**Background**

Massage studios and spas want to offer more treatments than their therapists can give by hand. They need a robotic massage table with two arms, which works on a client lying face down while one attendant looks on.

**Goals**

- A lying surface at least 1.65 m long and 0.7 m wide at the hips, 600 to 780 mm above the floor, with supports for face and arms.
- Each arm treats at least 1.1 m along the middle of the bed. Together they can work on shoulders and lower back at once.
- Each arm carries 5 kg at its tool. It presses with up to 80 N and never with more than 150 N.
- Tapping, warmth and cupping, changed by the attendant. No cable or hose may trail over the client, and nothing warmer than 43 °C may touch the skin.

**Constraints**

- Loads: 1500 N anywhere on the bed, its edge included; 1000 N on the arm support, since people will sit on it; 80 N on the face support.
- Tools fit ISO 9409-1-50-4-M6.
- Gaps that close on fingers keep to ISO 13854 and ISO 13857.
- Client and attendant can each stop the machine. After a stop or a power cut, less than 30 N must push an arm off the client, and no arm may fall.
- Supply 230 V, rated power 1600 W.
- Mass under 230 kg. Staff roll the table aside to clean the floor.
- Indoor use with massage oil, sheets and hair; wiped down daily.
- 100 tables a year, at a manufacturing cost of about 25,000 euros each.

# The design

**What the client and the arms ask for**

The bed sees 1500 N on its edge, and the arms push on a body that lies on that same bed. I take a client 220 mm thick and a treatment head up to 131 mm long. With the tool pointing down, the first wrist axis then stands up to 410 mm above the lower shoulder. Links of 425 and 395 mm leave √(820² − 410²) = 710 mm of level reach, so I count on 700.

**Why the arms travel**

The pedestals stand 618 mm from the centre line, clear of the 800 mm bed. A fixed arm covers 2 × √(700² − 618²) = 657 mm of bed, against the 1100 wanted. Covering that from a fixed base would need √(550² + 618²) = 827 mm of level reach, and longer links load a shoulder that is already the hardest-worked joint. A slide of 570 mm brings each arm to 1227 mm instead.

An overhead gantry would have to roll with the table, and floor rails would stop it from rolling. The slide therefore lies under the bed. Two slides would let the arms travel separately, but they double screw, servo and drive. The cost aim decides for one carriage, with the pedestals 374 mm apart lengthwise, so one arm can treat the shoulders while the other treats the lower back. The far pedestal stands 95 mm higher.

**Fitting a slide below a 690 mm bed**

The rails' seats are at 480 mm, the carriage's top at 522 and the bed's underside at 575. Two 20 mm rails, 500 mm apart, carry a 12 mm aluminium carriage. If both arms push lengthwise at their 150 N ceiling, the slide must hold 300 N. A 0.64 N m servo on a 10 mm lead gives 2π × 0.64 / 0.01 = 402 N, or about 360 N after losses.

Each arm stands on a 15 mm aluminium outrigger with a box keel beneath. I check the plain plate between carriage and keel. An arm of about 20 kg with its 5 kg load and a 3 kg pedestal, 345 mm out, plus 150 N m from the shoulder, make 245 N m. That is about 39 MPa, where 5052-H32 yields at about 160. Fatigue at the end of the keel's weld is still to be worked out.

**A bed that bridges two slots**

The outriggers leave the cabinet through slots 846 mm long, so the bed's side is propped only up to 1065 mm apart. A 1500 N sitter on the edge puts about 1790 N on that side. A 30 mm plywood slab, counting a strip 200 mm wide, would sag some 12 mm, and the slot guard under the bed clears the outrigger by 3. I build a torsion box instead: a 12 mm board, a 9 mm deck, two pine rails and nine ribs, 65 mm deep in all and mostly hidden in the foam. I estimate a drop of 2 mm.

The slots are 20 mm high, which lets fingers in by 120 mm. At each end of travel 40 mm remain between safety edge and slot end. An end buffer can be squeezed by up to its length of 15 mm, so the stop blocks stand that much further in than a gap of 25 alone would ask. Brushes keep sheets and hair out.

The cable cover on the near outrigger passes 36 mm under the bed. An underside 10 mm lower would leave 26, and less than 25 with 1500 N on the bed's edge. The 10 mm come out of the foam, which is 49 mm thick above the torsion box: a higher lying surface would bring the client nearer to the arms and cost them reach.

**One joint, made in two sizes**

Each arm has three large and three small joints. All joints of a size share their made pieces, so 100 tables need 600 joints of each size, which serves the cost aim.

A planetary gear would bring backlash, felt whenever the pressing force reverses. I choose hollow strain wave gears of 100 to 1, with a frameless motor, a brake and one crossed roller bearing.

| | Large | Small |
|---|---|---|
| Rated / peak | 67 / 150 N m | 7.8 / 28 N m |
| Need with 5 kg at full reach | about 112 N m | about 9 N m |
| Brake, through the gear | 150 N m | 30 N m |

The payload alone gives 49 N × 0.969 m = 47 N m at the shoulder; the arm's own weight makes up the rest. That pose is for short moves.

A tilt of 150 N m tries to open the large bearing's seat, of 65 mm mean diameter. Keeping it shut takes 2 × 150 / 0.0325 = 9.2 kN. Eight M4 screws draw up a steel thrust disc with 24 kN. The small joint needs less and has a threaded disc.

**Links and shells**

The shells and the elbow are hollow, with openings at an angle to each other. They are sand cast in A356 round one core and machined at their seats. Die casting tools are hard to repay at 600 a year. Link tubes, flanges and drive cases are turned aluminium; motor shafts are steel. The caps are moulded ABS with draft, sealed by O-rings. Radial countersunk screws join the links, so a joint comes off without opening its drive.

**Frame and skin**

The frame is welded steel box tube. Rail seats, screw supports and bed props are milled after welding, so welding distortion does not reach them. The cabinet is laser-cut, folded sheet, which needs no tools of its own. Four castors carry table and lying client, about 89 kg each. A sitter on the edge beside a foot castor asks for more: 1500 × 0.665 / 0.53 = 1882 N, and the table, at 204 kg, adds 500 N. That is 243 kg, and near the foot corner it is about 275. Castors of 125 kg would not do, so I take 300 kg each, with nylon wheels. A sitter on the edge tips with 1500 × 0.135 = 203 N m, and a 183 kg table resists with 476, or about 250 with both arms stretched to that side.

The arm support hangs from the bed's bearers by a plate, a post and a beam. With the beam's outer end free, 1000 N at the tip would twist the hanger plate at about 159 MPa, past the 136 its steel bears in shear. They would also tip the table, with 1000 × 0.762 = 762 N m against about 690. So a leg with a fifth castor stands under the beam's outer end, 325 mm from the post.

**Heads without leads**

Each head carries its own unit and takes 24 V from contacts in the tool flange. Tapping comes from a geared motor on a 4 mm crank: 0.4 N m / 0.004 m = 100 N before losses. The warm dome sits on a phenolic spacer, which keeps heat from the force sensor. Its thermostat is set to 40 °C, since a tolerance of 3 K would let one of 43 open as late as 46. The cupping head holds a small pump, and its bell unscrews for washing.

**Power, stopping and letting go**

Two 600 W supplies feed the arms, and two of 200 W feed slide and controls. Power and data run through a drag chain, the outriggers and the hollow joints. Four stop buttons and seven safety edges open two contactors in series, and every brake closes.

A client must not stay pinned. A backed-up supply can lift the base's brake while a release button is held. The other joints have no link to it: freed wrists would let the hand beyond the first one sink onto the client. So the whole arm swings aside about its upright base axis, and no part of it can drop.

Motors, gears, bearings, brakes, rails, screw, servo, sensors, supplies and controllers are bought.

**Building and servicing**

The frame is welded, machined and coated first. Slide, outriggers, electrics and bed follow, then the arms from base to wrist and the panels. Heads and hand units are stowed last. Joints are closed on the bench and meet by keyed plugs. The slide is greased with the bed in place: one nipple looks out of a slot, the others sit behind screwed strips. For repairs the bed lifts off after four screws.

**Check against the brief**

- Lying surface: met, 1865 × 800 mm, narrower toward the head. Height: met, 690 mm.
- Treated length: met by geometry, 1227 mm for the far arm and 1191 for the near one, whose reach runs past the bed's end; clearance between arm and client is to be tested. Shoulders and lower back at once: met, but the pedestals' spacing is fixed at 374 mm.
- 5 kg, with its centre at the flange: met for short moves. Missed as a lasting load at full reach, where shoulder and first wrist exceed their rating.
- 80 N pressing: to be tested. The 150 N ceiling: missed, since it rests on one force sensor and the control, and a fault in either can lift it.
- Three treatments without trailing lines: met for arms and heads; the client's hand stop has a coiled lead, which comes up the far side. 43 °C: to be tested; the thermostat opens at 40 ± 3 °C, so at 43 at the latest. If it sticks, the heater limits itself only at 45, so that limit must come down to 43 or less.
- 1500 N on the bed: not shown for the castors. Their 275 kg come close to 300, and the slide at the foot end and arms swung toward the sitter add to that: to be worked out, or stronger castors chosen. The board's edge fails by estimate: 1500 × 0.1 = 150 N m on a 200 mm strip, thinned to 9 mm by the rail's groove, make 56 MPa, and birch plywood bears about 40. It must be thicker or carried further out. The bed's sag is to be tested; the estimate uses 2 of the 3 mm at the slot.
- 1000 N on the arm support: met in its dish, where the fifth castor bears about 102 kg of its 300. At the outer tip the steel holds too: the beam bears about 90 MPa of 235 next to its leg. With its wheel swung toward the foot, that castor bears 1000 × 0.574 / 0.301 = 1907 N, or 194 kg. With the slide at the foot end, the frame holds the post down with only about 700 N, which leaves 1000 × 0.574 − 1700 × 0.301 = 62 N m to the hanger plate, or 17 MPa. A hollow in the floor under the leg adds up to 26 MPa a millimetre, so 4 mm still keep below 136. Tipping: met, 1000 × 0.273 = 273 N m against about 1550. To be tested at the sides and the tip, which only 12 mm plywood carries; but first the steel arm must reach further out, since 1000 N at the side, 309 mm beyond it, bend 300 mm of board at 43 MPa.
- 80 N on the face support: not shown. The cushion's end asks for 80 × 0.294 = 23.5 N m; a clamp drawn to 2.1 kN holds 23.1, before the cradle's weight or oil on its linings. The higher force it needs has to be worked out; otherwise it tilts by 6° onto its stops.
- Tool face: met, with four M6 on a 50 mm circle, a 31.5 mm recess and a 6 mm pin hole.
- Finger gaps: met at the slot ends, with 40 mm, and 25 when an end buffer is squeezed flat. The wrists can fold up to the upper arm, so the control must keep 25 mm there: to be tested. The cable cover passes 36 mm under the bed. With 1500 N on the edge the torsion box drops by about 2 mm and the 100 mm of board beyond its rail bend by about 2 more, so over 30 stay: met by that estimate, once the board's edge is made to hold.
- Stops for client and attendant: met. Release under 30 N: to be tested with the base alone, estimated at 20 N; the rub of a head that still presses on the skin comes on top. No falling arm: met, since every joint but the base stays braked while the button is held.
- 230 V: met. 1600 W: to be tested; the supplies' rated outputs add up to 1600 W, before their own losses. The arm supplies can double theirs for 5 s, so the control must keep the two arms' peaks apart and cap the total, losses included, at 1600 W.
- Mass: budgeted at 183 kg, though the detailed pieces add up to about 204. Both are under 230; to be weighed. Rolling aside: met, on five castors.
- Oil and wiping: seals, bands and brushes are there; to be tested.
- Cost: not costed; this must be done against the 25,000 euros before release. The single slide, the shared joints, sand casting and folded sheet serve it.

**To be done next**

None of this is in the model below yet, and all of it holds up its release.

1. A force sensor no longer than the present one at each tool, with a second, separate measurement wired past the control, that opens the contactors early enough for the arm to stop below 150 N. The sensor, the way of its wires through joints and drag chain, and the force at which it must trip have to be worked out.
2. A question to the buyer: must 5 kg stay at full reach? That takes larger joints.
3. The changes and sums that the check above asks for: the castors' worst load, the bed board's edge, a wider steel arm under the arm support, the face support's clamping force, a heater that limits itself at 43 °C or less, and the cost. Fatigue at the keel's weld belongs here too.

design.py (build123d, millimetres) builds the pieces and their assembly, and ends with product, the parts list, where each made piece names the folder of its shop programs. Its other words: bodies: what moves as one, the first standing still; joins: how the copies of a body hold; joints: a tree, each at 0 in the pose drawn; flexible: thin and springy; stops: copies that meet at the end of a range; loops: pins that close a linkage; couples: gears, screws, belts and cables; cables: drawn only; order: each copy with the way it comes from, and how far; show: about six seconds of the product at work; bends: pressed aside as the other moves; carries: the load of its use; yearly: how many are made in a year; spec: the ratings, loads, sizes and flows of such a product; drives: what moves each axis; tools: tool points with their payload. Part 1 of 6:

FILE: design.py
"""Robotic massage table: two six-axis arms on one lengthwise slide under an upholstered bed."""
import functools
import math
from collections import namedtuple
from types import SimpleNamespace

from build123d import *


UP, DOWN, HEAD, FOOT, FAR, NEAR = (Vector(v) for v in ((0, 0, 1), (0, 0, -1), (1, 0, 0), (-1, 0, 0), (0, 1, 0), (0, -1, 0)))
STAND, HANG = (Align.CENTER, Align.CENTER, Align.MIN), (Align.CENTER, Align.CENTER, Align.MAX)
BOTH = (-1, 1)

# Threads and fits. The socket screws of the arms and the slide are class 10.9 or 12.9 and are set with threadlocker
PITCH = {2: 0.4, 3: 0.5, 4: 0.7, 5: 0.8, 6: 1, 8: 1.25, 10: 1.5, 12: 1.75}
CLEARANCE = {2: 2.4, 3: 3.4, 4: 4.5, 5: 5.5, 6: 6.6, 8: 9}
CAP_HEAD = {2: (3.8, 1.5), 3: (5.5, 2.5), 4: (7, 3), 5: (8.5, 4), 6: (10, 5), 8: (13, 6)}  # ISO 4762: head, key
SUNK = 0.25  # countersunk heads lie this far under the face
SLIP, BOND, HUB_PLAY, SEAT = 0.05, 0.06, 0.03, 0.01  # play of a spigot, of a bonded seat and of a hub; interference of a bearing
LEAD_IN, FLAT, PIN_GRIP, LAND_PLAY = 0.4, 0.7, 0.02, 0.01  # chamfer, depth of a driving flat, interference of a dowel, undersize of a diamond pin's lands
PIN_SHOULDER, PIN_SUNK = {4: (6, 1), 8: (11, 2)}, 0.1  # a diamond pin's shoulder (across, thick), and how far it lies under the face
RIVET_NUT_D, RIVET_NUT_HEAD, RIVET_NUT_L = 6, 8, 11  # M4
GROMMET_HOLE, GROMMET_GROOVE, CLIP_T, CLIP_REACH, TRUNK_D = 12, 1.5, 1.2, 8, 7

# Cabinet
CAB_X, CAB_Y, CAB_R, CAB_LOW, CAB_TOP = 760, 310, 40, 112, 520
SKIN, PANEL_T, SEAM_X, SEAM_GAP = 1.2, 1.5, 640, 2
EDGE_BREAK = 0.3  # on cut edges that a hand can meet
PANEL_LOW, PANEL_TOP = 144, 500
PANEL_X, PANEL_Y = SEAM_X - SEAM_GAP, CAB_Y - SKIN + PANEL_T
SCREW_LOW, SCREW_HIGH, SCREW_CORNER, SCREW_X = 170, 460, 440, 350
STRIP_X, STRIP_SCREW, STRIP_LIP = (-510, 0, 510), 509, 12
CASTOR_H, WHEEL_D, WHEEL_W, CASTOR_TRAIL = 100, 75, 45, 24

# Welded frame
TUBE, TUBE_WALL, LIGHT_WALL, TUBE_R, BEAM_W = 40, 2, 1.5, 4, 80
FRAME_Y = CAB_Y - SKIN
LEG_X, LEG_Y, FOOT_T = 624, FRAME_Y - TUBE / 2, 15
BEAM_X, BEAM_Y, BEAM_TOP = 720, FRAME_Y - BEAM_W / 2, 470
BEAM_LOW, BEAM_Z = BEAM_TOP - TUBE, BEAM_TOP - TUBE / 2
END_TIE_X = BEAM_X - TUBE / 2
BEARER_W, BEARER_H, BEARER_Y, BEARER_FROM, BEARER_TO, BEARER_SCREW = 50, 25, 150, BEAM_X - TUBE, 830, 790
TRAY_X, TRAY_Y, TRAY_Z, TRAY_T = 585, 300, SCREW_LOW + TUBE / 2, 2
TRAY_SCREWS = (-520, 520)
PARTITION_X, PARTITION_Y, PARTITION_T, PARTITION_LIP, PARTITION_SCREWS = 600, 307.5, 1, 16, (-200, 200)
PARTITION_Z = BEAM_LOW - TUBE - PARTITION_T
PLATE = 10
PROP_W, PROP_Y = 30, 289
PROPS = {-1: ((-350, 0), (BEAM_X - PLATE / 2, 90)), 1: ((-535, 0), (475, 0))}  # on the near and the far side, beyond each end of the slot: x and turn

# Bed, shelf and cushions; outlines are corners (x, half width, radius)
BED_LOW, BED_TOP, BED_EDGE = 575, 690, 42
BED_BOARD, SHELF_BOARD, COVER = 12, 12, 1
BED_DECK, BED_RAIL, RIB_T, RIB_H, RIB_X, RIB_PITCH, RIBS, BED_RAIL_L = 9, 22, 14, 50, -100, 200, 9, 1640  # the torsion box on the board
RIB_GROOVE, RIB_HOUSING, WOOD_PLAY, DECK_LIP = 3, 6, 0.2, 4.5  # its joints
BOX_H = RIB_H - 2 * RIB_GROOVE + BED_DECK
BED_PLAN = ((-1000, 400, 220), (585, 400, 800), (865, 236, 130))
BED_END = BED_PLAN[-1][0]
SHELF_LOW, SHELF_TOP, SHELF_EDGE = 347, 433, 16
SHELF_PLAN = ((768, 282, 110), (1020, 446, 220), (1362, 108, 200))
DISH_X, DISH_R, DISH_DEPTH, NOTCH_R = 1088, 1400, 17, 56
POST_X, POST_W, POST_D, POST_HOLES = 788, 60, 30, ((12, 472), (-12, 444))
HANGER_Z, HANGER_FROM, HANGER_TO, SHELF_ARM_T, SHELF_BEAM_L = 555, 765, 825, 4, 340
POST_WALL, POST_TAIL = 3, 10  # the post runs on past the shelf's beam, whose knee would otherwise crush its open end
POST_LOW = SHELF_LOW - SHELF_ARM_T - POST_D - POST_TAIL
SHELF_LEG_X = POST_X + POST_D / 2 + SHELF_BEAM_L - POST_TAIL - TUBE / 2  # the beam runs on past its leg, too
SHELF_SCREWS = [(x, s * 60) for x in (870, 1000, 1130) for s in BOTH]
PILLOW_AT, PILLOW_TURN, PILLOW_H, PILLOW_EDGE, PILLOW_CREASE, PILLOW_FOOT = (-696, 27), -6, 78, 33, 14, 5
PILLOW_PLAN = ((-292, 0, 330), (-215, 210, 70), (0, 210, 0))
PILLOW_HOLE = (-138, 170, 84)  # centre, length, width
FACE_X, FACE_L, FACE_W, FACE_H, FACE_R = 1028, 335, 320, 94, 142
FACE_HOLE, FACE_SEAM, WELT = (135, 100), 38, 3

# Face cradle
PIVOT_X, PIVOT_Z, BARREL_D, BARREL_Y = 902, 612, 30, 119
ROD_D, ROD_HOLE, ROD_Y, ROD_L, ROD_IN = 16, 16.5, 88, 105, 9
CRADLE_ARM_L, CRADLE_ARM_T, CRADLE_EYE, CRADLE_TIP, CRADLE_PLATE = 190, 6, 38, 24, 3
STUD_M, STUD_L, STUD_HOLE, KNOB_THREAD, LEVER_THREAD = 10, 280, 10.5, 11, 18
BARREL_RECESS, LINING_T = 25, 1  # only the barrel's rims bear on the friction washers
CRADLE_TILT, WEB_X, FINGER_L = 6, 37, 42  # two fingers end the tilt in the slots of a web
TIE_D, TIE_L = 12, 2 * (BARREL_Y + LINING_T)  # the rod between the arms' outer screws
SOCKET_X, SOCKET_L, SOCKET_W, SOCKET_H, ROD_SCREW_X = 819, 60, 220, 40, 838
SOCKET_SCREWS = [(x, s * 50) for x in (800, ROD_SCREW_X) for s in BOTH]

# Slide
STROKE, OVERRUN = 570, 5
CARRIAGE_X, CARRIAGE_HALF, STAGGER, DECK_T = 380, 275, 187, 12
RAIL_Y, RAIL_W, RAIL_H, RAIL_PITCH, RAIL_HOLES, RAIL_L = 250, 20, 17.5, 60, 18, 1070
SHOULDER_W, SHOULDER_RISE, PAD_L, PAD_W, PAD_IN = 5, 3, 80, 70, 25
BLOCK_L, BLOCK_BODY, BLOCK_W, BLOCK_H, BLOCK_HOLES = 78, 51, 44, 30, (36, 32)
RAIL_Z = BEAM_TOP + PLATE
RAIL_X = CARRIAGE_X + OVERRUN - STROKE / 2
CARRIAGE_Z = RAIL_Z + BLOCK_H
BUFFER_L, BUFFER_STUD, BUFFER_Z, BUFFER_SIDE, STOP_L, STOP_W, STOP_H = 15, 18, 515, 12, 22, 50, 43
STOP_REACH = STROKE / 2 + CARRIAGE_HALF + BUFFER_L
SWITCH_L, SWITCH_H, SWITCH_GAP, SWITCH_PLATE_T = 37, 12, 1, 6
SWITCH_REACH = STROKE / 2 + STAGGER + BLOCK_BODY / 2 - OVERRUN / 2  # a rail block's steel side passes the switch before the buffers are met
LEAD, BALL_SCREW_D, BALL_SCREW_L, JOURNAL_D, DRIVE_END = 10, 20, 760, 15, 58
SUPPORT_H, SUPPORT_L, SUPPORT_HOLES, SUPPORT_ROWS, SUPPORT_GRIP = 28, 28, 54, 15, 31.5  # BK15 and BF15
SUPPORT_REACH, TIE_REACH = BALL_SCREW_L / 2 + SUPPORT_L / 2, 440
BALL_SCREW_Z = BEAM_LOW + PLATE + SUPPORT_H
NUT_D, NUT_BORE, NUT_PCD, NUT_BRACKET_L, NUT_BRACKET_HOLES = 36, 37, 47, 40, (20, 56)
SERVO_SIDE, SERVO_PILOT, SERVO_PCD, SERVO_L, SERVO_PLUGS = 60, 50, 70, 125, (-70, -110)  # 60 mm servo flange
COUPLING_HUB, COUPLING_GAP, SPIDER_T, SPIDER_BORE, COUPLING_SCREWS = 11, 13, 10, 10, (5, 30)  # jaw coupling of size 14; each shaft ends with its hub
SERVO_SHAFT_L = 30
SERVO_REACH = BALL_SCREW_L / 2 + DRIVE_END + COUPLING_GAP + SERVO_SHAFT_L
MOTOR_PLATE_W, MOTOR_PLATE_TOP, GUARD_L, GUARD_SCREWS = 84, 35, 71, 35
TOE_L, TOE_W, TOE_SCREWS, TOE_HOLE, WASHER_T = 49, 23, (33, 50), 8, 1.6  # the motor plate's toes
GREASE_AT, NIPPLE_THREAD, NUT_PORT, BLOCK_PORT = (65, -215), 5.5, 28.5, 24  # M6 ports: on the carriage, in the nut's flange and in each block's end
FITTING_THREAD, FITTING_H, FITTING_REACH, GREASE_TUBE = 5, 12, 18.5, 4
CHAIN_D, CHAIN_Y, ANCHOR_H = 20, (70, 190), 72
TROUGH_Y, TROUGH_W, TROUGH_HOLES = 135, 172, ((60, 62), (60, 80), (80, 71))  # for the two harnesses, and for the release and safety edge leads
BUNDLE_PITCH = 3.2  # of the four leads in the last of them

# Outriggers and pedestals
ARM_Y, FAR_RISE = 618, 95
OUTRIGGER_W, OUTRIGGER_T, OUTRIGGER_Z, OUTRIGGER_IN, TONGUE_W = 176, 15, CARRIAGE_Z + DECK_T, 60, 120
OUTRIGGER_BOLTS = [(s * 60, y) for s in BOTH for y in (90, 255)]
CRANK_AT, CRANK_ANGLE, CRANK_R = 192, 50, 30
CRANK_RUN = FAR_RISE / math.tan(math.radians(CRANK_ANGLE))
KEEL_W, KEEL_H, KEEL_T, KEEL_R, KEEL_FROM, KEEL_TO, BELLY_FROM = 80, 30, 5, 7, 74, 300, 92  # the box under each outrigger
GROOVE_X, GROOVE_W, GROOVE_DEPTH, DIVE_FROM, DIVE_TO = 30, 10, 9, 220, 280  # the harness's way along an outrigger
TRUNK_CLIPS = {"near": ((STAGGER + GROOVE_X, -10, 0),), "far": ((-60, 0, 90), (-150, 0, 90))}  # on the carriage: x, y, turn
PEDESTAL_D, PEDESTAL_H, PEDESTAL_BORE, PEDESTAL_SKIRT, PEDESTAL_DROP = 176, 140, 128, 166, 53
TONGUE_PCD, TONGUE_ANGLES, LID_SCREWS = 144, (60, 120, 240, 300), 35
BASE_PCD, BASE_T, BASE_H, DOWEL_ANGLES = 150, 14, 43, (180, 270)
DOWEL_D, DOWEL_L, DOWEL_IN, DOWEL_SHANK = 8, 20, 12, 10  # pressed into the pedestal, a slip fit in the arm's base
DUCT_X, DUCT_W, DUCT_H, DUCT_FROM, DUCT_TO, DIMPLE_D = 50, 54, 2, 158, 302, 10
DUCT_SCREWS = [(DUCT_X + 10, 180), (DUCT_X + 10, 280)]
BRACKET_LOW, BRACKET_LIP, BRACKET_T, BRACKET_Y = 472, 24, 2, 408
SPARE_X, SPARE_TOP, SPARE_W, SPARE_STEM, SPARE_SCREWS, SPARE_SEAT_Y = -294, 554, 140, 70, 60, 287

# The slots that the outriggers run in
# 20 high, so that only fingers pass and reach 120 (ISO 13857); within that reach nothing closes to less than 25 (ISO 13854)
# Outside the cabinet, safety edges lead every flank that moves under the bed or toward the spare bracket
SLOT_LOW, SLOT_H, FINGER_GAP, SAG_ROOM = CAB_TOP, 20, 25, 4
EDGE_T, EDGE_H, EDGE_END = 10, 12, 345  # a safety edge, and its inner end on the outrigger
EDGES = {"Safety edge": 275, "Far safety edge": 130, "Short safety edge": 85}
SLOT_L = STROKE + OUTRIGGER_W + 2 * (EDGE_T + FINGER_GAP + BUFFER_L)  # the gap stays even when a buffer is squeezed flat
SLOT_END, SLOT_TOP = RAIL_X + STAGGER + SLOT_L / 2, SLOT_LOW + SLOT_H
SLOT_FLANGE, PAN_L, SLOT_SCREWS = 30, 25, [(x, CAB_Y - PROP_Y) for x in (-660, -270, 0, 270, 660)]

# Arms
UPPER_ARM, FOREARM, TOOL_REACH, SHELL_BLEND, SCALLOP_GAP = 425, 395, 105, 2.5, 2
UPPER_D, UPPER_BORE, COLLAR_D, COLLAR_CONE, COLLAR_SCREW_Z = 85, 74, 118, 15, -4.5
SPOT_D, SPOT_DEPTH = 6, 3.5  # the spot faces on which a collar's holes start
CAST_ROOM, SHIM_T, HALL_BOARD, HUB_L = 0.9, 0.2, 2.5, 10  # room round a cast face, friction shim, the motor's sensor board, the brake's hub
NIP, ROLLER_GRIP, HUB_PITCH, RELIEF_W, RELIEF_DEPTH = 0.15, 0.02, 0.75, 1.3, 0.6  # what clamps the crossed roller bearings
DRAW_PCD, DRAW_L, DRAW_SEAT, DRAW_COLLAR, DRAW_GAP = 50, 20, 4, 5, 0.3  # the screws and the collar of a large joint's thrust disc
CAP_LIP, CAP_PLAY, LIP_T, CORD, GLAND_DEPTH, GLAND_W = 4, 0.2, 1.1, 1.5, 1.05, 2.2  # a cap's lip in its shell, and the O-ring round it
LIP_LEAD, LIP_ANGLE, LIP_ROUND = 1.2, 20, 0.2  # the lip's lead-in for the O-ring, ISO 3601-2
GATE_ROOM = 0.7  # depth of the pocket under a cap trim's gate, whose stub stands up to 0.5 proud
SOCKET_SEAT, SOCKET_RIM, PLUG_L, PLUG_IN = 6, 2, 8, 5  # the connector between two joints
PIN_D, PIN_L, SENSOR_PIN_PCD, SENSOR_PIN_ANGLES, CONTACT_D = 4, 8, 44, (0, 165), 8  # dowels of forearm and sensor, and the tool's contacts
FORE_D, FORE_BORE, FORE_SEAT, FORE_GLUE, FORE_LAP, FORE_RING = 70, 64, 65, 0.2, 24, 10
ELBOW_D, ELBOW_RISE, ELBOW_OUT, ELBOW_THROAT, ELBOW_BORE, ELBOW_LAND = 72, 54, 80, 6, 52, 3
ADAPTER_L, SENSOR_D, SENSOR_L, SENSOR_PCD, TOOL_PCD = 16, 70, 20, 30, 20
FLANGE_D, FLANGE_BOSS, FLANGE_PCD, FLANGE_RECESS, FLANGE_DEPTH = 63, 6.5, 50, 31.5, 6.2  # ISO 9409-1-50-4-M6
AXES = ("base", "shoulder", "elbow", "wrist 1", "wrist 2", "wrist 3")
LIMITS = (360, 360, 165, 360, 360, 360)
PARKED = {"near": (5, 42, -140, 100, 94, 0), "far": (3, -30, 139, -107, -83, 45)}
RATIO, CAP_WALL, BAND_T, BAND_WRAP, BOARD_T, LONG_POST, SHORT_POST, SEAT_T = 100, 2, 1.5, 359.5, 1.6, 25, 10, 4
BOARD_FIXING, POST_ANGLE, MOTOR_LEAD_ANGLE, BRAKE_LEAD_ANGLE, READER_ANGLES = 3.2, 60, 120, 240, (270, 330)


def joint_sizes(**given):
    """A joint's sizes. z runs from the axis of the side port toward the output, x out of the port."""
    j = SimpleNamespace(**given)
    j.nose = j.seam - 1.3
    j.throat = j.spigot - 6
    j.clamp_top = j.seam - 2 - j.m
    j.roller_top = j.clamp_top - j.m
    j.roller_low = j.roller_top - j.roller_w
    j.cup_face = j.roller_low - j.m
    j.spline_top = j.cup_face - j.cup_depth
    j.bulkhead = j.spline_top - j.spline_w
    j.front_top = j.bulkhead - j.seal_w - 1
    j.rotor_top = j.front_top - j.ball_w - 2.5
    j.stack_top = j.rotor_top - 2
    j.rotor_low = j.stack_top - j.stack - 2
    j.rear_top = j.rotor_low - 1.5
    j.case_end = j.stack_top - j.stack - j.coil - HALL_BOARD - 2.3
    j.brake_top = j.case_end - SEAT_T
    j.brake_low = j.brake_top - j.brake_l
    j.shaft_end = j.brake_low - 5
    j.tube_end = j.shaft_end - 5
    j.board_top = j.brake_top - LONG_POST
    j.post_end = j.board_top - BOARD_T - SHORT_POST
    j.hub_d = j.ball_d - 1
    j.nose_d = j.ball_d - 3
    j.hub_face = j.cup_face + SHIM_T
    j.journal_end = j.roller_low + (DRAW_COLLAR + DRAW_GAP if j.bolted else 0.2 + RELIEF_W)
    j.well_floor = j.roller_low + 12
    j.spring_seat = j.rear_top - j.ball_w - j.spring_h
    j.shaft_nose = j.spline_top + 3.4
    j.groove_w = j.clip_t + 0.1
    j.peg_x = 3 * j.harness + 8.3
    return j


LARGE = joint_sizes(
    name="Large", d=115, seam=69, port=86, port_d=112, cap_d=121, cap_rim=-46, back=-82, cap_edge=8, trim_d=98, post_pcd=77, clock=-60,
    # the inside of the joint
    wall=4.5, tail=-59, tail_bore=108, room_d=102, room_z=0, spigot=84, socket=12, pocket=66, well=58, m=4, screws=8, radial_l=10,
    case_d=92, flange_d=110, clamp_pcd=101, ledge_top=43, ledge_low=31, clamp_l=30, motor_case_d=84,
    roller_d=60, roller_od=90, roller_w=13, roller_pitch=74.2, neck=70, lip_od=80, hub_m=41, bolted=True, roller_grams=(173, 127),
    gear=25, spline_d=85, spline_w=10, spline_pcd=75, spline_l=16, cup_d=63.5, cup_depth=22, boss_d=40, boss_t=5, boss_bore=20, boss_pcd=30, boss_l=16,
    spline_screws=12, gear_grams=(210, 84, 110), rated=67, peak=150, groove_d=21, clip_t=1.2, clip_b=2.8, clip_lug=4.2, clip_grams=1.5, shim_grams=1.3,
    ball="6805", ball_d=25, ball_od=37, ball_w=7, ball_split=28.8, seal_od=32, seal_w=4, tube_d=18, tube_bore=15,
    spring_bore=31, spring_t=0.4, spring_h=1.7, spring_free=3.8, spring_n=60, spring_grams=0.9,
    stator_d=70, stack=18, coil=5, rim=2, gap_d=51, rotor_bore=40, motor_nm=1.25, rpm=2400, amps=8, motor_grams=(161, 113, 112),
    brake_d=56, brake_l=14, brake_pcd=50, brake_m=3, brake_screw=20, brake_nm=1.5, brake_grams=(170, 25),
    lead_r=31, lead_hole=6, ring_d=38, board_d=98, board_hole=20, plug_r=41, plug_angle=30, harness=5, bus_pins=3, bus_amps=25, bridge_caps=(-14, 14), peg_y=(-3.85, 3.85), link_at=(0, -40))
SMALL = joint_sizes(
    name="Small", d=77, seam=56, port=50, port_d=74, cap_d=83, cap_rim=-44, back=-66, cap_edge=7, trim_d=0, post_pcd=56, clock=0,
    # the inside of the joint
    wall=4, tail=-48, tail_bore=71.6, room_d=60, room_z=-2, spigot=56, socket=10, pocket=42, well=28, m=3, screws=6, radial_l=8,
    case_d=62, flange_d=73.8, clamp_pcd=68, ledge_top=43, ledge_low=30, clamp_l=16, motor_case_d=61.5,
    roller_d=30, roller_od=55, roller_w=10, roller_pitch=42.1, neck=40, lip_od=50, hub_m=24, bolted=False, roller_grams=(71, 49),
    gear=14, spline_d=50, spline_w=6, spline_pcd=44, spline_l=10, cup_d=35.6, cup_depth=19, boss_d=23, boss_t=3, boss_bore=11, boss_pcd=17, boss_l=12,
    spline_screws=6, gear_grams=(45, 18, 22), rated=7.8, peak=28, groove_d=13.4, clip_t=1, clip_b=2.1, clip_lug=3.5, clip_grams=0.7, shim_grams=0.4,
    ball="6803", ball_d=17, ball_od=26, ball_w=5, ball_split=19.9, seal_od=24, seal_w=3, tube_d=10, tube_bore=8,
    spring_bore=21.4, spring_t=0.3, spring_h=1.4, spring_free=3.2, spring_n=40, spring_grams=0.4,
    stator_d=50, stack=8, coil=4, rim=1.6, gap_d=35, rotor_bore=26, motor_nm=0.25, rpm=5000, amps=3, motor_grams=(40, 45, 32),
    brake_d=40, brake_l=12, brake_pcd=35.5, brake_m=2, brake_screw=16, brake_nm=0.3, brake_grams=(70, 10),
    lead_r=22, lead_hole=4, ring_d=28, board_d=68, board_hole=13, plug_r=26, plug_angle=30, harness=3.5, bus_pins=1, bus_amps=10, bridge_caps=(), peg_y=(0,), link_at=None)
SHOULDER_H = BASE_H + LARGE.seam
SHOULDER_OUT = LARGE.port + LARGE.seam
ELBOW_BACK = LARGE.seam + ELBOW_RISE
WRIST_STEP = SMALL.port + SMALL.seam
UPPER_L = UPPER_ARM - 2 * LARGE.port
FORE_L = FOREARM - ELBOW_OUT - FORE_RING - SMALL.port
FLANGE_L = TOOL_REACH - SMALL.seam - ADAPTER_L - SENSOR_L

# Exchangeable heads, stowed in a rack on the far panel
HEAD_D, HEAD_L, HEAD_FLANGE, HEAD_SPIGOT, HEAD_BORE, HEAD_ROOM, HEAD_VENT_Z = 38, 80, 13, 5, 25, 60, -57
PLUG_FLANGE, PLUG_BODY, PEG_D, PEG_L, PEG_AT = 18, 7, 2, 3, 7  # the head's plug and the peg that clocks it
KEEP_D, KEEP_W = 22, 5  # the groove by which a set screw keeps pump or spacer in the head
TIP_D, TIP_SPIGOT, BELL_L, DOME_L, SPACER_L, SPACER_BORE = 40, 8, 36, 24, 16, 14  # a straight driver passes the tips
BELL_M, BELL_PITCH, BELL_SPIGOT, BELL_RELIEF, THROAT, FILTER_D, FILTER_T = 27, 2, 11, (3, 1.5), 16, 20, 3
HEATER_D, HEATER_L, PUMP_L, PUMP_NOSE, PUMP_GLAND = 6.5, 22, 46, 11, 1.2
UNIT_TOP, DOME_TOP = HEAD_ROOM - HEAD_L, TIP_SPIGOT - HEAD_L - SPACER_L
PUMP_SEAL_Z = UNIT_TOP - PUMP_L - PUMP_NOSE + 3
# The pulse head is a slider crank
PULSE, PULSE_L, PULSE_Z, PULSE_LEAD_Z, PULSE_FLAT, PULSE_CHAMBER = 8, 104, -45, -17.5, 14, 15
CONROD_L, CONROD_T, CONROD_EYE, WRIST_DOWN, CRANK_PIN_L, WRIST_PIN_L = 40, 6, 10, 8, 12, 20
RAM_L, RAM_NOSE, RAM_SLOT, PAD_LAP, PAD_FLOOR, PAD_BORE = 44, 16, (CONROD_T + 0.2, 14), 10, 6, 15.2
RAM_TOP = PULSE_Z + PULSE / 2 - CONROD_L + WRIST_DOWN
HOUSING_L, HOUSING_W, HOUSING_PILOT, HOUSING_SCREWS = 46, 25, 22, 34
WEB_D, WEB_AT, FRONT_AT, GRUB_AT, REAR_AT, STRIKER_AT = 18, 3.5, 12, 20, 23, 30  # the crank's web, then places along the crank from the ram's axis
REAR_FLOAT = 0.3  # end play of the rear bearing in its seat
STRIKER_L, STRIKER_EARS, STRIKER_PILOT, STRIKER_SHAFT = 75, 3, 13, (4, 13)
FRONT_BEARING = SimpleNamespace(ball="6800", ball_d=10, ball_od=19, ball_w=5, ball_split=12.9)
REAR_BEARING = SimpleNamespace(ball="688", ball_d=8, ball_od=16, ball_w=5, ball_split=10.6)
CAPTIVE_L, CAPTIVE_THREAD = 20, 8  # DIN 7964, M6
RACK_AT, RACK_PITCH, RACK_OUT, RACK_BACK, RACK_SCREWS = (-440, 330), 80, 48, 36, 80

# Units on the electrics tray: size, then the place of each copy
UNITS = {
    "Drive supply": ((225, 124, 41), [(-390, -170), (-120, -170)]),
    "Control supply": ((215, 115, 30), [(140, -170)]),
    "Slide supply": ((215, 115, 30), [(370, -170)]),
    "Release pack": ((130, 70, 50), [(380, -50)]),
    "Slide drive": ((150, 98, 36), [(-440, 160)]),
    "Arm controller": ((200, 120, 55), [(-200, 160), (50, 160)]),
    "Host computer": ((260, 220, 55), [(350, 135)]),
}
DIN_X, DIN_L, DIN_SCREWS = -370, 320, 148  # EN 60715 rail, 35 x 7.5
MODULES = {"Breaker": ((36, 82, 70), [-480]), "Safety relay": ((22.5, 96, 90), [-440]), "Contactor": ((45, 76, 80), [-395, -345]), "Terminal block": ((70, 50, 42), [-275])}
EARTH_AT = (-550, -90)
# Fittings of the end walls (y, z) and of the far side (x, z)
INLET_AT, FAN_AT, FOOT_STOP_AT, CAMERA_PORT_AT, HEAD_STOP_AT = (-180, 285), (130, 310), (-150, 355), (-90, 250), (195, 500)
FOOT_EARTH_AT, PANEL_EARTH_AT = (-245, 285), (-580, 280)
SPEAKER_AT, RELEASE_AT, HOLDER_AT, HAND_PORTS_AT = (60, 320), (680, 360), (415, 275), ((250, 235), (570, 235))
HOLDER_L, HOLDER_D, HOLDER_BACK, HOLDER_LIP, PENDANT_X, HAND_STOP_X = 400, 46, 60, 30, 70, -150
PENDANT_W, PENDANT_H, GRIP_T, GRIP_L, SLEEVE_L = 255, 170, 34, 90, 20
FAN_HOLES, SPEAKER_HOLES, INLET_HOLES, STOP_HOLE = 105, 74, 40, 22.3


# ---------------------------------------------------------------- modelling aids

Drilling = namedtuple("Drilling", "at along d depth thread thread_depth pitch sink ream counter", defaults=(0, 0, 0, 0, 0, None))


def polar(r, angle, z=0):
    return Vector(r * math.cos(math.radians(angle)), r * math.sin(math.radians(angle)), z)


def circle_of(pcd, count, z=0, start=0):
    return [polar(pcd / 2, start + 360 * k / count, z) for k in range(count)]


def corners(dx, dy, z=0, x=0, y=0):
    return [Vector(x + a * dx / 2, y + b * dy / 2, z) for a in BOTH for b in BOTH]


def tapped(points, along, m, depth, pitch=None):
    """Tapped holes, drilled three pitches deeper than the thread."""
    pitch = pitch or PITCH[m]
    return [Drilling(Vector(p), Vector(along), round(m - pitch + 0.01, 1), depth + 3 * pitch, m, depth, pitch) for p in points]


def cleared(points, along, m, depth, sunk=False, counter=0):
    """Clearance holes: plain, countersunk for ISO 10642, or counterbored so deep for ISO 4762."""
    return [Drilling(Vector(p), Vector(along), CLEARANCE[m], depth, sink=sunk and 2.24 * m + 2 * SUNK, counter=counter and (CAP_HEAD[m][0] + 1, counter)) for p in points]


def well_d(m):
    return round(2.24 * m + 2 * SUNK, 1)


def drilled(points, along, d, depth, ream=False):
    return [Drilling(Vector(p), Vector(along), d, depth, ream=ream) for p in points]


def pin_seats(points, along, d, depth):
    """Press seats for a round dowel and a diamond pin, whose shoulder the mating piece traps in a counterbore."""
    plain, stepped_seat = drilled(points, along, d - PIN_GRIP, depth, ream=True)
    wide, thick = PIN_SHOULDER[d]
    return [plain, stepped_seat._replace(counter=(wide + 0.5, thick + PIN_SUNK))]


def drill(holes):
    """Cuts the holes, with their drill points, from the part being built."""
    cutters = []
    for h in holes:
        r = h.d / 2
        mouth = [(r, -0.5)]
        if h.thread:
            entry = [(h.sink / 2 + 0.5, -0.5), (h.thread / 2, (h.sink - h.thread) / 2)] if h.sink else [(h.thread / 2, -0.5)]
            mouth = [*entry, (h.thread / 2, h.thread_depth), (r, h.thread_depth)]
        elif h.counter:
            mouth = [(h.counter[0] / 2, -0.5), (h.counter[0] / 2, h.counter[1]), (r, h.counter[1] + (h.sink and h.sink / 2 - r))]
        elif h.sink:
            mouth = [(h.sink / 2 + 0.5, -0.5), (r, h.sink / 2 - r)]
        rim = Wire.make_polygon([(x, 0, z) for x, z in [(0, -0.5), *mouth, (r, h.depth), (0, h.depth + 0.6 * r)]])
        cutters.append(Plane(h.at, z_dir=h.along) * Solid.revolve(Face(rim), 360, Axis.Z))
    add(cutters, mode=Mode.SUBTRACT)


def stepped(start, outside, inside=(), edge=LEAD_IN):
    """Half section of a turned piece from z = start upward; outside and inside are steps (diameter, up to z). Outer corners get a lead-in."""
    def side(steps):
        lows = [start] + [z for _, z in steps]
        return [Vector(d / 2, z) for (d, high), low in zip(steps, lows) for z in (low, high)]
    ring = side(outside) + side(inside or [(0, outside[-1][1])])[::-1]
    points = []
    for a, b, c in zip(ring[-1:] + ring[:-1], ring, ring[1:] + ring[:1]):
        cut = edge if min((a - b).length, (c - b).length) > 2.2 * edge else 0
        points += [b + (a - b).normalized() * cut, b + (c - b).normalized() * cut] if cut and b.X and (b - a).cross(c - b).Z > 0 else [b]
    with BuildSketch(Plane.XZ) as section:
        Polygon(*[(p.X, p.Y) for p in points], align=None)
    return section.sketch


def turned(start, outside, inside=(), holes=(), edge=LEAD_IN):
    with BuildPart() as piece:
        revolve(stepped(start, outside, inside, edge))
        if holes:
            drill(holes)
    return piece.part


def ring(od, bore, low, high, edge=0.3):
    return turned(low, [(od, high)], [(bore, high)], edge=edge)


def folded(plane, path, t, r):
    """Section of a bent sheet: path is its middle line from corner to corner, r the inside radius."""
    with BuildLine() as middle:
        FilletPolyline(*path, radius=r + t / 2)
    with BuildSketch(plane) as section:
        for e in middle.edges():
            left, right = ([round(e @ u + (e % u).cross(UP) * (s * t / 2), 6) for u in (0, 0.5, 1)] for s in BOTH)
            sides = [Edge.make_line(p[0], p[2]) if e.geom_type == GeomType.LINE else Edge.make_three_point_arc(*p) for p in (left, right)]
            face = Face(Wire([sides[0], Edge.make_line(left[2], right[2]), sides[1], Edge.make_line(right[0], left[0])]))
            add(face if face.normal_at().Z > 0 else -face)
    return section.sketch


def deburred(sheet, t):
    """Breaks the cut edges of outline and openings on both faces; round holes lie under their screws and fittings."""
    with BuildPart() as piece:
        add(sheet)
        normals = {}
        for face in piece.faces():
            for edge in face.edges():
                normals.setdefault(edge, []).append(face.normal_at(edge @ 0.5))
        chamfer([e for e, n in normals.items() if not e.is_closed and abs(e.length - t) > 0.01 and n[0].dot(n[-1]) < 0.5], EDGE_BREAK)
    return piece.part


def plan_of(half):
    """An outline that is symmetric about x, from its corners (x, half width, radius)."""
    spots = [(x, -y, r) for x, y, r in half] + [(x, y, r) for x, y, r in half[::-1] if y]
    with BuildSketch() as plan:
        Polygon(*[(x, y) for x, y, _ in spots], align=None)
        for x, y, r in spots:
            if r:
                fillet(plan.vertices().sort_by_distance((x, y))[0], r)
    return plan.sketch


def box_tube(length, w=TUBE, h=TUBE, holes=(), wall=TUBE_WALL):
    with BuildPart() as tube:
        with BuildSketch(Plane.YZ):
            RectangleRounded(w, h, TUBE_R)
            RectangleRounded(w - 2 * wall, h - 2 * wall, TUBE_R - wall, mode=Mode.SUBTRACT)
        extrude(amount=length / 2, both=True)
        if holes:
            drill(holes)
    return tube.part


def block(length, width, height, holes=()):
    with BuildPart() as piece:
        Box(length, width, height, align=STAND)
        if holes:
            drill(holes)
    return piece.part


# ---------------------------------------------------------------- joints: made pieces, in two sizes

def radial(j):
    """The outward directions of the screws round a socket."""
    return circle_of(2, j.screws, start=180 / j.screws)


def port_plane(j):
    """The mouth of a shell's side port, z pointing in."""
    return Plane((j.port, 0, 0), x_dir=UP, z_dir=FOOT)


def socket_holes(j, mouth=Plane.XY):
    """Countersunk screws at the foot of wells: their cones seat next to the spigot, so they carry the joint in shear and without play."""
    wall, middle = (j.port_d - j.spigot) / 2, mouth.origin + mouth.z_dir * (j.socket / 2)
    ways = [mouth.x_dir * w.X + mouth.y_dir * w.Y for w in radial(j)]
    return [Drilling(middle + w * (j.port_d / 2), -w, CLEARANCE[j.m], wall + 1, sink=well_d(j.m), counter=(well_d(j.m), wall - j.m - SUNK)) for w in ways]


def spigot_holes(j, z, bore):
    return [h for w in radial(j) for h in tapped([w * (j.spigot / 2) + UP * z], -w, j.m, (j.spigot - bore) / 2 + 2)]


def ledge_holes(j):
    return tapped(circle_of(j.clamp_pcd, j.screws, j.ledge_top, j.clock), DOWN, j.m, j.ledge_top - j.clamp_top + j.clamp_l + 1.2)


def shell_room(j, past=0):
    """The cored inside of a shell, which may run on past its open ends."""
    with BuildPart() as room:
        with BuildSketch(Plane.YZ):
            with Locations((0, j.room_z)):
                Circle(j.room_d / 2)
        extrude(amount=j.port - j.socket - 4)
        with BuildSketch(Plane.YZ):
            Circle(j.throat / 2)
        extrude(amount=j.port + past)
        with Locations((0, 0, j.ledge_low)):
            Cylinder(j.d / 2, j.seam, align=STAND, mode=Mode.SUBTRACT)
            Cylinder(j.d / 2 - j.wall, j.ledge_low - j.tail + past, align=HANG, rotation=(0, 0, 180))
    return room.part


def shell_skin(j):
    with BuildPart() as skin:
        with Locations((0, 0, j.nose)):
            Cylinder(j.d / 2, j.nose - j.back, align=HANG, rotation=(0, 0, 180))
        with BuildSketch(Plane.YZ):
            Circle(j.port_d / 2)
        extrude(amount=j.port)
        fillet(skin.edges().filter_by(GeomType.BSPLINE), SHELL_BLEND)
        split(bisect_by=Plane.XY.offset(j.tail))
    return skin.part


def joint_shell(j):
    with BuildPart() as shell:
        add(shell_skin(j))
        add(shell_room(j, 1), mode=Mode.SUBTRACT)
        with Locations((0, 0, j.ledge_top)):  # the cartridge seats on this ledge
            Cylinder(j.flange_d / 2 + 0.15, j.seam, align=STAND, mode=Mode.SUBTRACT)
            Cylinder(j.case_d / 2, j.ledge_top - j.ledge_low + 1, align=HANG, mode=Mode.SUBTRACT)
            Cone(j.case_d / 2, j.case_d / 2 + LEAD_IN, LEAD_IN, align=HANG, mode=Mode.SUBTRACT)
        with Locations((0, 0, j.tail)):  # the cap's lip and its O-ring seat here
            gland = j.tail_bore / 2 + GLAND_DEPTH
            Cylinder(j.tail_bore / 2, CAP_LIP + 1, align=STAND, mode=Mode.SUBTRACT)
            Cylinder(gland, GLAND_W, align=STAND, mode=Mode.SUBTRACT)
            Cone(gland + LEAD_IN, gland, LEAD_IN, align=STAND, mode=Mode.SUBTRACT)
        with Locations(port_plane(j)):
            Cylinder(j.spigot / 2, j.socket, align=STAND, mode=Mode.SUBTRACT)
            Cone(j.spigot / 2 + LEAD_IN, j.spigot / 2, LEAD_IN, align=STAND, mode=Mode.SUBTRACT)
        drill(ledge_holes(j) + socket_holes(j, port_plane(j)))
    return shell.part


def posts(j, z):
    return circle_of(j.post_pcd, 3, z, POST_ANGLE)


def cap_form(j, inset, floor, past=0):
    """The cap's outside or, inset by its wall, its inside; one degree of draft."""
    r, lean = j.cap_d / 2 - inset, math.tan(math.radians(1))
    with BuildPart() as form:
        with BuildSketch(Plane.XZ) as section:
            Polygon((0, floor), (r - lean * (j.cap_rim - floor), floor), (r + lean * past, j.cap_rim + past), (0, j.cap_rim + past), align=None)
            fillet(section.vertices().sort_by_distance((r, floor))[0], j.cap_edge - inset)
        revolve()
    return form.part


def cap_seat(j, floor):
    """A lip that centres the cap in the shell's tail, with ribs that stop on the tail's face: a push on the cap goes into the shell, not into the drive board."""
    r, top, low = (j.tail_bore - CAP_PLAY) / 2, j.tail + CAP_LIP, floor - 1
    lean = math.tan(math.radians(0.6))
    root, tip = lean * (j.tail - low), lean * CAP_LIP
    with BuildPart() as seat:
        with BuildSketch(Plane.XZ) as section:  # its tapered end enters the greased O-ring before it squeezes it
            land = r - lean * (top - LIP_LEAD - j.tail)
            taper = (land, top - LIP_LEAD), (land - LIP_LEAD * math.tan(math.radians(LIP_ANGLE)), top)
            Polygon((r - LIP_T - root, low), (r + root, low), *taper, (r - LIP_T + tip, top), align=None)
            fillet([section.vertices().sort_by_distance(corner)[0] for corner in taper], LIP_ROUND)
        revolve()
        for out in circle_of(2, 6, start=30):
            with BuildSketch(Plane(out * (r - LIP_T / 2), x_dir=UP.cross(out), z_dir=out)):
                Polygon((-LIP_T / 2 - root, low), (LIP_T / 2 + root, low), (LIP_T / 2, j.tail), (-LIP_T / 2, j.tail), align=None)
            extrude(amount=j.cap_d / 2 - r)
        add(cap_form(j, CAP_WALL - 0.5, floor - 0.5), mode=Mode.INTERSECT)
    return seat.part


def joint_cap(j):
    recess = 1 if j.trim_d else 0
    floor, seat = j.back + recess + CAP_WALL, j.post_end - CAP_WALL
    with BuildPart() as cap:
        add(cap_form(j, 0, j.back))
        if not j.trim_d:
            with Locations(posts(SimpleNamespace(post_pcd=j.cap_d - 5), j.cap_rim)):  # three lugs at the rim
                Cone(3.4, 4, 7, align=HANG)
        add(cap_form(j, CAP_WALL, floor, 1), mode=Mode.SUBTRACT)
        with Locations(posts(j, j.post_end)):
            Cone(4.8, 4.6, j.post_end - floor + 1, align=HANG)
            Cylinder(CLEARANCE[3] / 2, 2 * CAP_WALL, mode=Mode.SUBTRACT)
        with Locations(posts(j, seat)):  # wells of the screw heads
            Cone(3.25, 3.1, seat - j.back, align=HANG, mode=Mode.SUBTRACT)
        if j.trim_d:
            with Locations((0, 0, j.back)):
                Cone(j.trim_d / 2 + 0.7, j.trim_d / 2 + 0.5, recess, align=STAND, mode=Mode.SUBTRACT)
                Cone(7, 4, recess + GATE_ROOM, align=STAND, mode=Mode.SUBTRACT)  # room for the stub of the trim's gate
            with BuildSketch(Plane((0, 0, 0), z_dir=polar(1, -j.clock))):  # the skirt is scalloped round the port
                Circle(j.port_d / 2 + SCALLOP_GAP)
            extrude(amount=j.port, mode=Mode.SUBTRACT)
        add(cap_seat(j, floor))
    return cap.part


def make_cap_trim():
    """Bright disc with a raised bar; its back lies on z = 0."""
    j = LARGE
    with BuildPart() as trim:
        Cone(j.trim_d / 2 - 0.1, j.trim_d / 2, 1.5, align=HANG)
        with BuildSketch(Plane.XY.offset(-1.5)) as bar:
            Rectangle(26, j.trim_d, rotation=-j.clock)
            Circle(j.trim_d / 2 - 4, mode=Mode.INTERSECT)
            fillet(bar.vertices(), 4)
        extrude(amount=0.7, dir=DOWN)
        with Locations(posts(j, 0)):
            Cylinder(3.3, 6, mode=Mode.SUBTRACT)
    return trim.part


def case_holes(j):
    """The circular spline's holes are blind, so that no grease passes the shaft seal."""
    return (cleared(circle_of(j.clamp_pcd, j.screws, j.roller_top - NIP), DOWN, j.m, j.roller_top - j.ledge_top + 0.5)
            + tapped(circle_of(j.spline_pcd, j.spline_screws, j.bulkhead), DOWN, j.m, j.spline_l - j.spline_w + 2 * PITCH[j.m])
            + tapped(posts(j, j.case_end), UP, 3, 7.5))


def drive_case(j):
    """Carries, from the rear: stator, front motor bearing, shaft seal, circular spline and crossed roller bearing.
    That bearing's outer ring, made up to 0.075 under width, always stands proud of the case, so the clamp ring bears on it alone."""
    top = j.roller_top - NIP
    outside = [(j.motor_case_d, -2), (j.case_d - SLIP, j.ledge_top), (j.flange_d, top)]
    inside = [(j.stator_d + BOND, j.stack_top), (j.stator_d - 1.25 * j.rim, j.stack_top + j.coil + 1.5), (j.ball_od + HUB_PLAY, j.front_top), (j.seal_od - 2, j.front_top + 1),
              (j.seal_od, j.bulkhead), (j.spline_d + 0.03, j.spline_top), (j.spline_d + 0.6, j.roller_low), (j.roller_od - ROLLER_GRIP, top)]
    return turned(j.case_end, outside, inside, case_holes(j))


def clamp_ring_holes(j):
    return cleared(circle_of(j.clamp_pcd, j.screws, j.clamp_top), DOWN, j.m, j.m + 0.5)


def clamp_ring(j):
    top = j.roller_top + 1 + j.seal_w + 1
    return turned(j.roller_top, [(j.flange_d, j.clamp_top), (j.lip_od + 7, top)], [(j.lip_od - 3, j.roller_top + 1), (j.lip_od, top)], clamp_ring_holes(j))


def draw_screws(j, z):
    return circle_of(DRAW_PCD, j.screws, z, 180 / j.screws) if j.bolted else []


def output_holes(j):
    reach, seat = j.boss_l - (j.boss_t + j.m - 1), j.roller_top + DRAW_SEAT
    return (tapped(circle_of(j.boss_pcd, j.screws, j.hub_face), UP, j.m, reach + 1.5 * PITCH[j.m]) + spigot_holes(j, j.seam + j.socket / 2, j.pocket)
            + cleared(draw_screws(j, seat), DOWN, j.m, seat - j.journal_end + 0.5))


def flange_blank(j):
    top = j.seam + j.socket
    outside = [(j.hub_m, j.journal_end), (j.roller_d + SEAT, j.roller_top), (j.neck, j.seam - 1.5), (j.spigot - SLIP, top)]
    ledge = [(j.boss_d, j.roller_top + DRAW_SEAT)] if j.bolted else []
    return turned(j.hub_face, outside, [(j.boss_bore, j.well_floor), *ledge, (j.well, j.seam + 2), (j.pocket, top)])


def output_flange(j):
    """Its journal ends short of the bearing's inner ring. In a small joint its hub is threaded for the thrust disc. The flexspline is screwed to the hub's face."""
    with BuildPart() as flange:
        add(flange_blank(j))
        if not j.bolted:
            add(ring(j.hub_m + 1, j.hub_m - 2 * RELIEF_DEPTH, j.journal_end - RELIEF_W, j.journal_end, edge=0), mode=Mode.SUBTRACT)
        drill(output_holes(j))
    return flange.part


def thrust_disc_holes(j):
    """For a pin driver."""
    return drilled(circle_of((j.hub_m + j.neck) / 2, 4, j.roller_low), DOWN, j.m - 0.5, j.m + 0.5)


def thrust_disc(j, bore=None):
    """A ring nut, set with threadlocker, which draws the crossed roller bearing's inner ring against the output flange whatever the ring's width."""
    return turned(j.hub_face, [(j.neck, j.roller_low)], [(bore or j.hub_m, j.roller_low)], thrust_disc_holes(j), edge=0.2)


def output_tube_holes(j):
    return cleared(circle_of(j.boss_pcd, j.screws, j.cup_face - j.boss_t), DOWN, j.m, j.m)


def output_tube(j):
    """Its flange clamps the flexspline's boss; its tail carries the absolute encoder ring and shields the harness."""
    seat, top = j.cup_face - j.boss_t, j.well_floor - SOCKET_SEAT - 1
    outside = [(j.tube_d - SLIP, seat - j.m + 1), (j.boss_d + 1, seat), (j.boss_bore - SLIP, top)]
    return turned(j.tube_end, outside, [(j.tube_bore, top)], output_tube_holes(j), edge=0.3)


def shaft_flats(j):
    """Diameter, from and to, of the flats that drive the brake's disc and the wave generator."""
    return (j.hub_d, j.shaft_end, j.brake_low + HUB_L - 0.5), (j.nose_d, j.bulkhead + 1.6, j.shaft_nose)


def hub_flat(d, low, high, mode=Mode.ADD):
    """A flat in the bore of the hub being built, or with Mode.SUBTRACT on the shaft."""
    add(Pos(d / 2 - FLAT, -5, low) * Solid.make_box(FLAT + 0.3, 10, high - low), mode=mode)


def shaft_blank(j):
    """The seal's land is smaller than the front bearing, which passes it without touching."""
    collar, seat, rear, front = j.ball_d + 2.4, j.ball_d + SEAT, j.brake_low + HUB_L, j.bulkhead + 0.6
    outside = [(j.hub_d - HUB_PLAY, rear), (seat, j.rear_top), (collar, j.rotor_low), (j.rotor_bore - HUB_PLAY, j.rotor_top), (j.rotor_bore + 3, j.rotor_top + 1.5),
               (collar, j.front_top - j.ball_w), (seat, j.front_top + 1), (j.hub_d, front), (j.nose_d - HUB_PLAY, j.shaft_nose)]
    with BuildPart() as blank:
        revolve(stepped(j.shaft_end, outside, [(j.tube_d + 2, j.shaft_end + 8), (j.tube_d + 1, j.shaft_nose)], edge=0.3))
        for d, end, under, run in ((seat, rear, 0.2, 1.2), (seat, j.front_top + 1, (seat - j.hub_d) / 2, -1), (j.hub_d, front, 0.6, -1.2)):  # tapers lead the bearings and the seal's lip on
            with BuildSketch(Plane.XZ):
                Polygon((d / 2 - under, end), (d / 2 + under, end), (d / 2 + under, end + 2 * run), align=None)
            revolve(mode=Mode.SUBTRACT)
    return blank.part


def motor_shaft(j):
    """The wave generator lies between a shoulder and a DIN 471 circlip; the brake's hub is bonded against a shoulder."""
    with BuildPart() as shaft:
        add(shaft_blank(j))
        add(ring(j.ball_d, j.groove_d, j.spline_top, j.spline_top + j.groove_w, edge=0), mode=Mode.SUBTRACT)
        for flat in shaft_flats(j):
            hub_flat(*flat, Mode.SUBTRACT)
    return shaft.part


def brake_seat_holes(j):
    return (cleared(posts(j, j.brake_top), UP, 3, SEAT_T + 0.3) + tapped(circle_of(j.brake_pcd, 3, j.brake_top, POST_ANGLE), UP, j.brake_m, SEAT_T + 3)
            + drilled([polar(j.lead_r, MOTOR_LEAD_ANGLE, j.brake_top)], UP, j.lead_hole, SEAT_T + 2))


def brake_seat(j):
    """Closes the motor and holds the brake. The rear bearing floats in it, on a wave washer."""
    outside = [(j.motor_case_d, j.case_end), (j.stator_d + 0.02, j.case_end + 1.5), (j.ball_od + 6, j.rear_top)]
    return turned(j.brake_top, outside, [(j.ball_od - 7, j.spring_seat), (j.ball_od + 2 * SEAT, j.rear_top)], brake_seat_holes(j))


def drive_board(j):
    """Its top faces the brake."""
    with BuildPart() as board:
        with BuildSketch():
            Circle(j.board_d / 2)
            Circle(j.board_hole / 2, mode=Mode.SUBTRACT)
            with Locations(posts(j, 0)):
                Circle(BOARD_FIXING / 2, mode=Mode.SUBTRACT)
            with Locations([(j.peg_x, y) for y in j.peg_y]):  # pegs of the bus socket
                Circle(1.5, mode=Mode.SUBTRACT)
        extrude(amount=BOARD_T)
    return board.part


def sliding_ring(j):
    return ring(j.d, j.spigot + 0.3, 0, 1, edge=0)

def seam_band(j):
    """A rubber strip, wrapped over the radial screws of a socket."""
    with BuildPart() as band:
        with BuildSketch(Plane.XZ):
            with Locations((j.port_d / 2, 0.3)):
                Rectangle(BAND_T, j.socket - 0.8, align=Align.MIN)
        revolve(revolution_arc=BAND_WRAP)
    return band.part


# ---------------------------------------------------------------- joints: bought parts, most drawn at their place on the joint's axis

def roller_ring(j, outer):
    p, mid, v = j.roller_pitch / 2 + (0.25 if outer else -0.25), j.roller_low + j.roller_w / 2, j.roller_w * 0.27
    r = (j.roller_od if outer else j.roller_d) / 2
    with BuildPart() as race:
        with BuildSketch(Plane.XZ) as section:  # the rollers are one ridge on the inner ring
            Polygon((r, j.roller_low), (r, j.roller_top), (p, j.roller_top), (p, mid + v), (p + v, mid), (p, mid - v), (p, j.roller_low), align=None)
            chamfer(section.vertices().group_by(Axis.X)[-1 if outer else 0], 0.5)
        revolve()
    return race.part


def circular_spline(j):
    holes = cleared(circle_of(j.spline_pcd, j.spline_screws, j.spline_top), DOWN, j.m, j.spline_w)
    return turned(j.bulkhead, [(j.spline_d, j.spline_top)], [(j.cup_d + 0.4, j.spline_top)], holes)


def flexspline(j):
    floor, seat = j.cup_face - 1.5, j.cup_face - j.boss_t
    with BuildPart() as cup:
        revolve(stepped(j.bulkhead + 0.6, [(j.cup_d, floor)], [(j.cup_d - 1.2, floor - 0.6), (j.boss_bore, floor)], edge=0))
        revolve(stepped(seat, [(j.boss_d, j.cup_face)], [(j.boss_bore, j.cup_face)], edge=0.3))
        drill(cleared(circle_of(j.boss_pcd, j.screws, j.cup_face), DOWN, j.m, j.boss_t))
    return cup.part


def wave_generator(j):
    with BuildPart() as cam:
        revolve(stepped(j.bulkhead + 0.6, [(j.cup_d - 1.5, j.spline_top)], [(j.nose_d, j.spline_top)], edge=0.15))
        with BuildSketch(Plane.XY.offset(j.spline_top)):  # the ball track of the flexible bearing
            Circle(j.cup_d * 0.44)
            Circle(j.cup_d * 0.37, mode=Mode.SUBTRACT)
        extrude(amount=-1, mode=Mode.SUBTRACT)
        hub_flat(j.nose_d, j.bulkhead + 2, j.spline_top - 0.5)
    return cam.part


def stator(j):
    with BuildPart() as stack:
        with BuildSketch(Plane.XY.offset(j.stack_top)):
            Circle(j.stator_d / 2)
            Circle(j.gap_d / 2, mode=Mode.SUBTRACT)
            with PolarLocations(j.gap_d / 2, 18):
                Rectangle(2.4, 1.2, mode=Mode.SUBTRACT)
        extrude(amount=-j.stack)
        chamfer(stack.edges().filter_by(GeomType.CIRCLE).group_by(SortBy.RADIUS)[-1], 0.3)
    return stack.part


def windings(j):
    with BuildPart() as coils:
        for low in (j.stack_top, j.stack_top - j.stack - j.coil):
            revolve(stepped(low, [(j.stator_d - 2 * j.rim, low + j.coil)], [(j.gap_d + 2.6, low + j.coil)], edge=1))
        under = j.stack_top - j.stack - j.coil
        revolve(stepped(under - HALL_BOARD, [(j.stator_d - 2 * j.rim - 1, under)], [(j.gap_d + 3.6, under)], edge=0))
    return coils.part


def rotor(j):
    with BuildPart() as magnets:
        with BuildSketch(Plane.XY.offset(j.rotor_low)):
            Circle(j.gap_d / 2 - 0.6)
            Circle(j.rotor_bore / 2, mode=Mode.SUBTRACT)
            with PolarLocations(j.gap_d / 2 - 0.6, 20):
                Rectangle(3, 0.5, mode=Mode.SUBTRACT)
        extrude(amount=j.stack + 4)
        chamfer(magnets.edges().filter_by(GeomType.CIRCLE).group_by(SortBy.RADIUS)[0], 0.3)
    return magnets.part


def brake_body(j):
    """Coil, armature and pressure plate, round the friction disc."""
    inside = [(j.hub_d + 5, j.brake_low + 2), (j.brake_pcd - j.brake_m - 2, j.brake_low + 4.6), (j.hub_d + 5, j.brake_top)]
    return turned(j.brake_low, [(j.brake_d, j.brake_top)], inside, cleared(circle_of(j.brake_pcd, 3, j.brake_low, POST_ANGLE), UP, j.brake_m, j.brake_l))


def brake_disc(j):
    outside = [(j.hub_d + 4, j.brake_low + 2.3), (j.brake_pcd - j.brake_m - 3, j.brake_low + 4.3), (j.hub_d + 4, j.brake_low + HUB_L)]
    with BuildPart() as disc:
        revolve(stepped(j.brake_low, outside, [(j.hub_d, j.brake_low + HUB_L)], edge=0.15))
        hub_flat(j.hub_d, j.brake_low + 0.5, j.brake_low + HUB_L - 1)
    return disc.part


def ball_ring(j, outer):
    with BuildPart() as race:
        add(ring(j.ball_od, j.ball_split + 0.2, 0, j.ball_w) if outer else ring(j.ball_split, j.ball_d, 0, j.ball_w))
        with BuildSketch(Plane.XZ):  # the balls are one ridge on the inner ring
            with Locations((j.ball_split / 2 + 0.1 * outer, j.ball_w / 2)):
                RegularPolygon(min(j.ball_w / 5, j.ball_d / 12), 4)
        revolve(mode=Mode.SUBTRACT if outer else Mode.ADD)
    return race.part


def wave_washer(j):
    """Three waves, whose crests press on the rear bearing's outer ring."""
    wave = (j.spring_h + 0.2 - j.spring_t) / 2
    rims = [Edge.make_spline([polar(d / 2, a, j.spring_seat + wave + wave * math.cos(math.radians(3 * a))) for a in range(0, 360, 10)], periodic=True)
            for d in (j.spring_bore, j.ball_od - 0.4)]
    with BuildPart() as washer:
        extrude(Face.make_surface_from_curves(*rims), j.spring_t, dir=UP)
    return washer.part


def cap_seal(j):
    with BuildPart() as seal:
        Torus((j.tail_bore + GLAND_DEPTH - CAP_PLAY / 2) / 2, CORD / 2)
    return seal.part
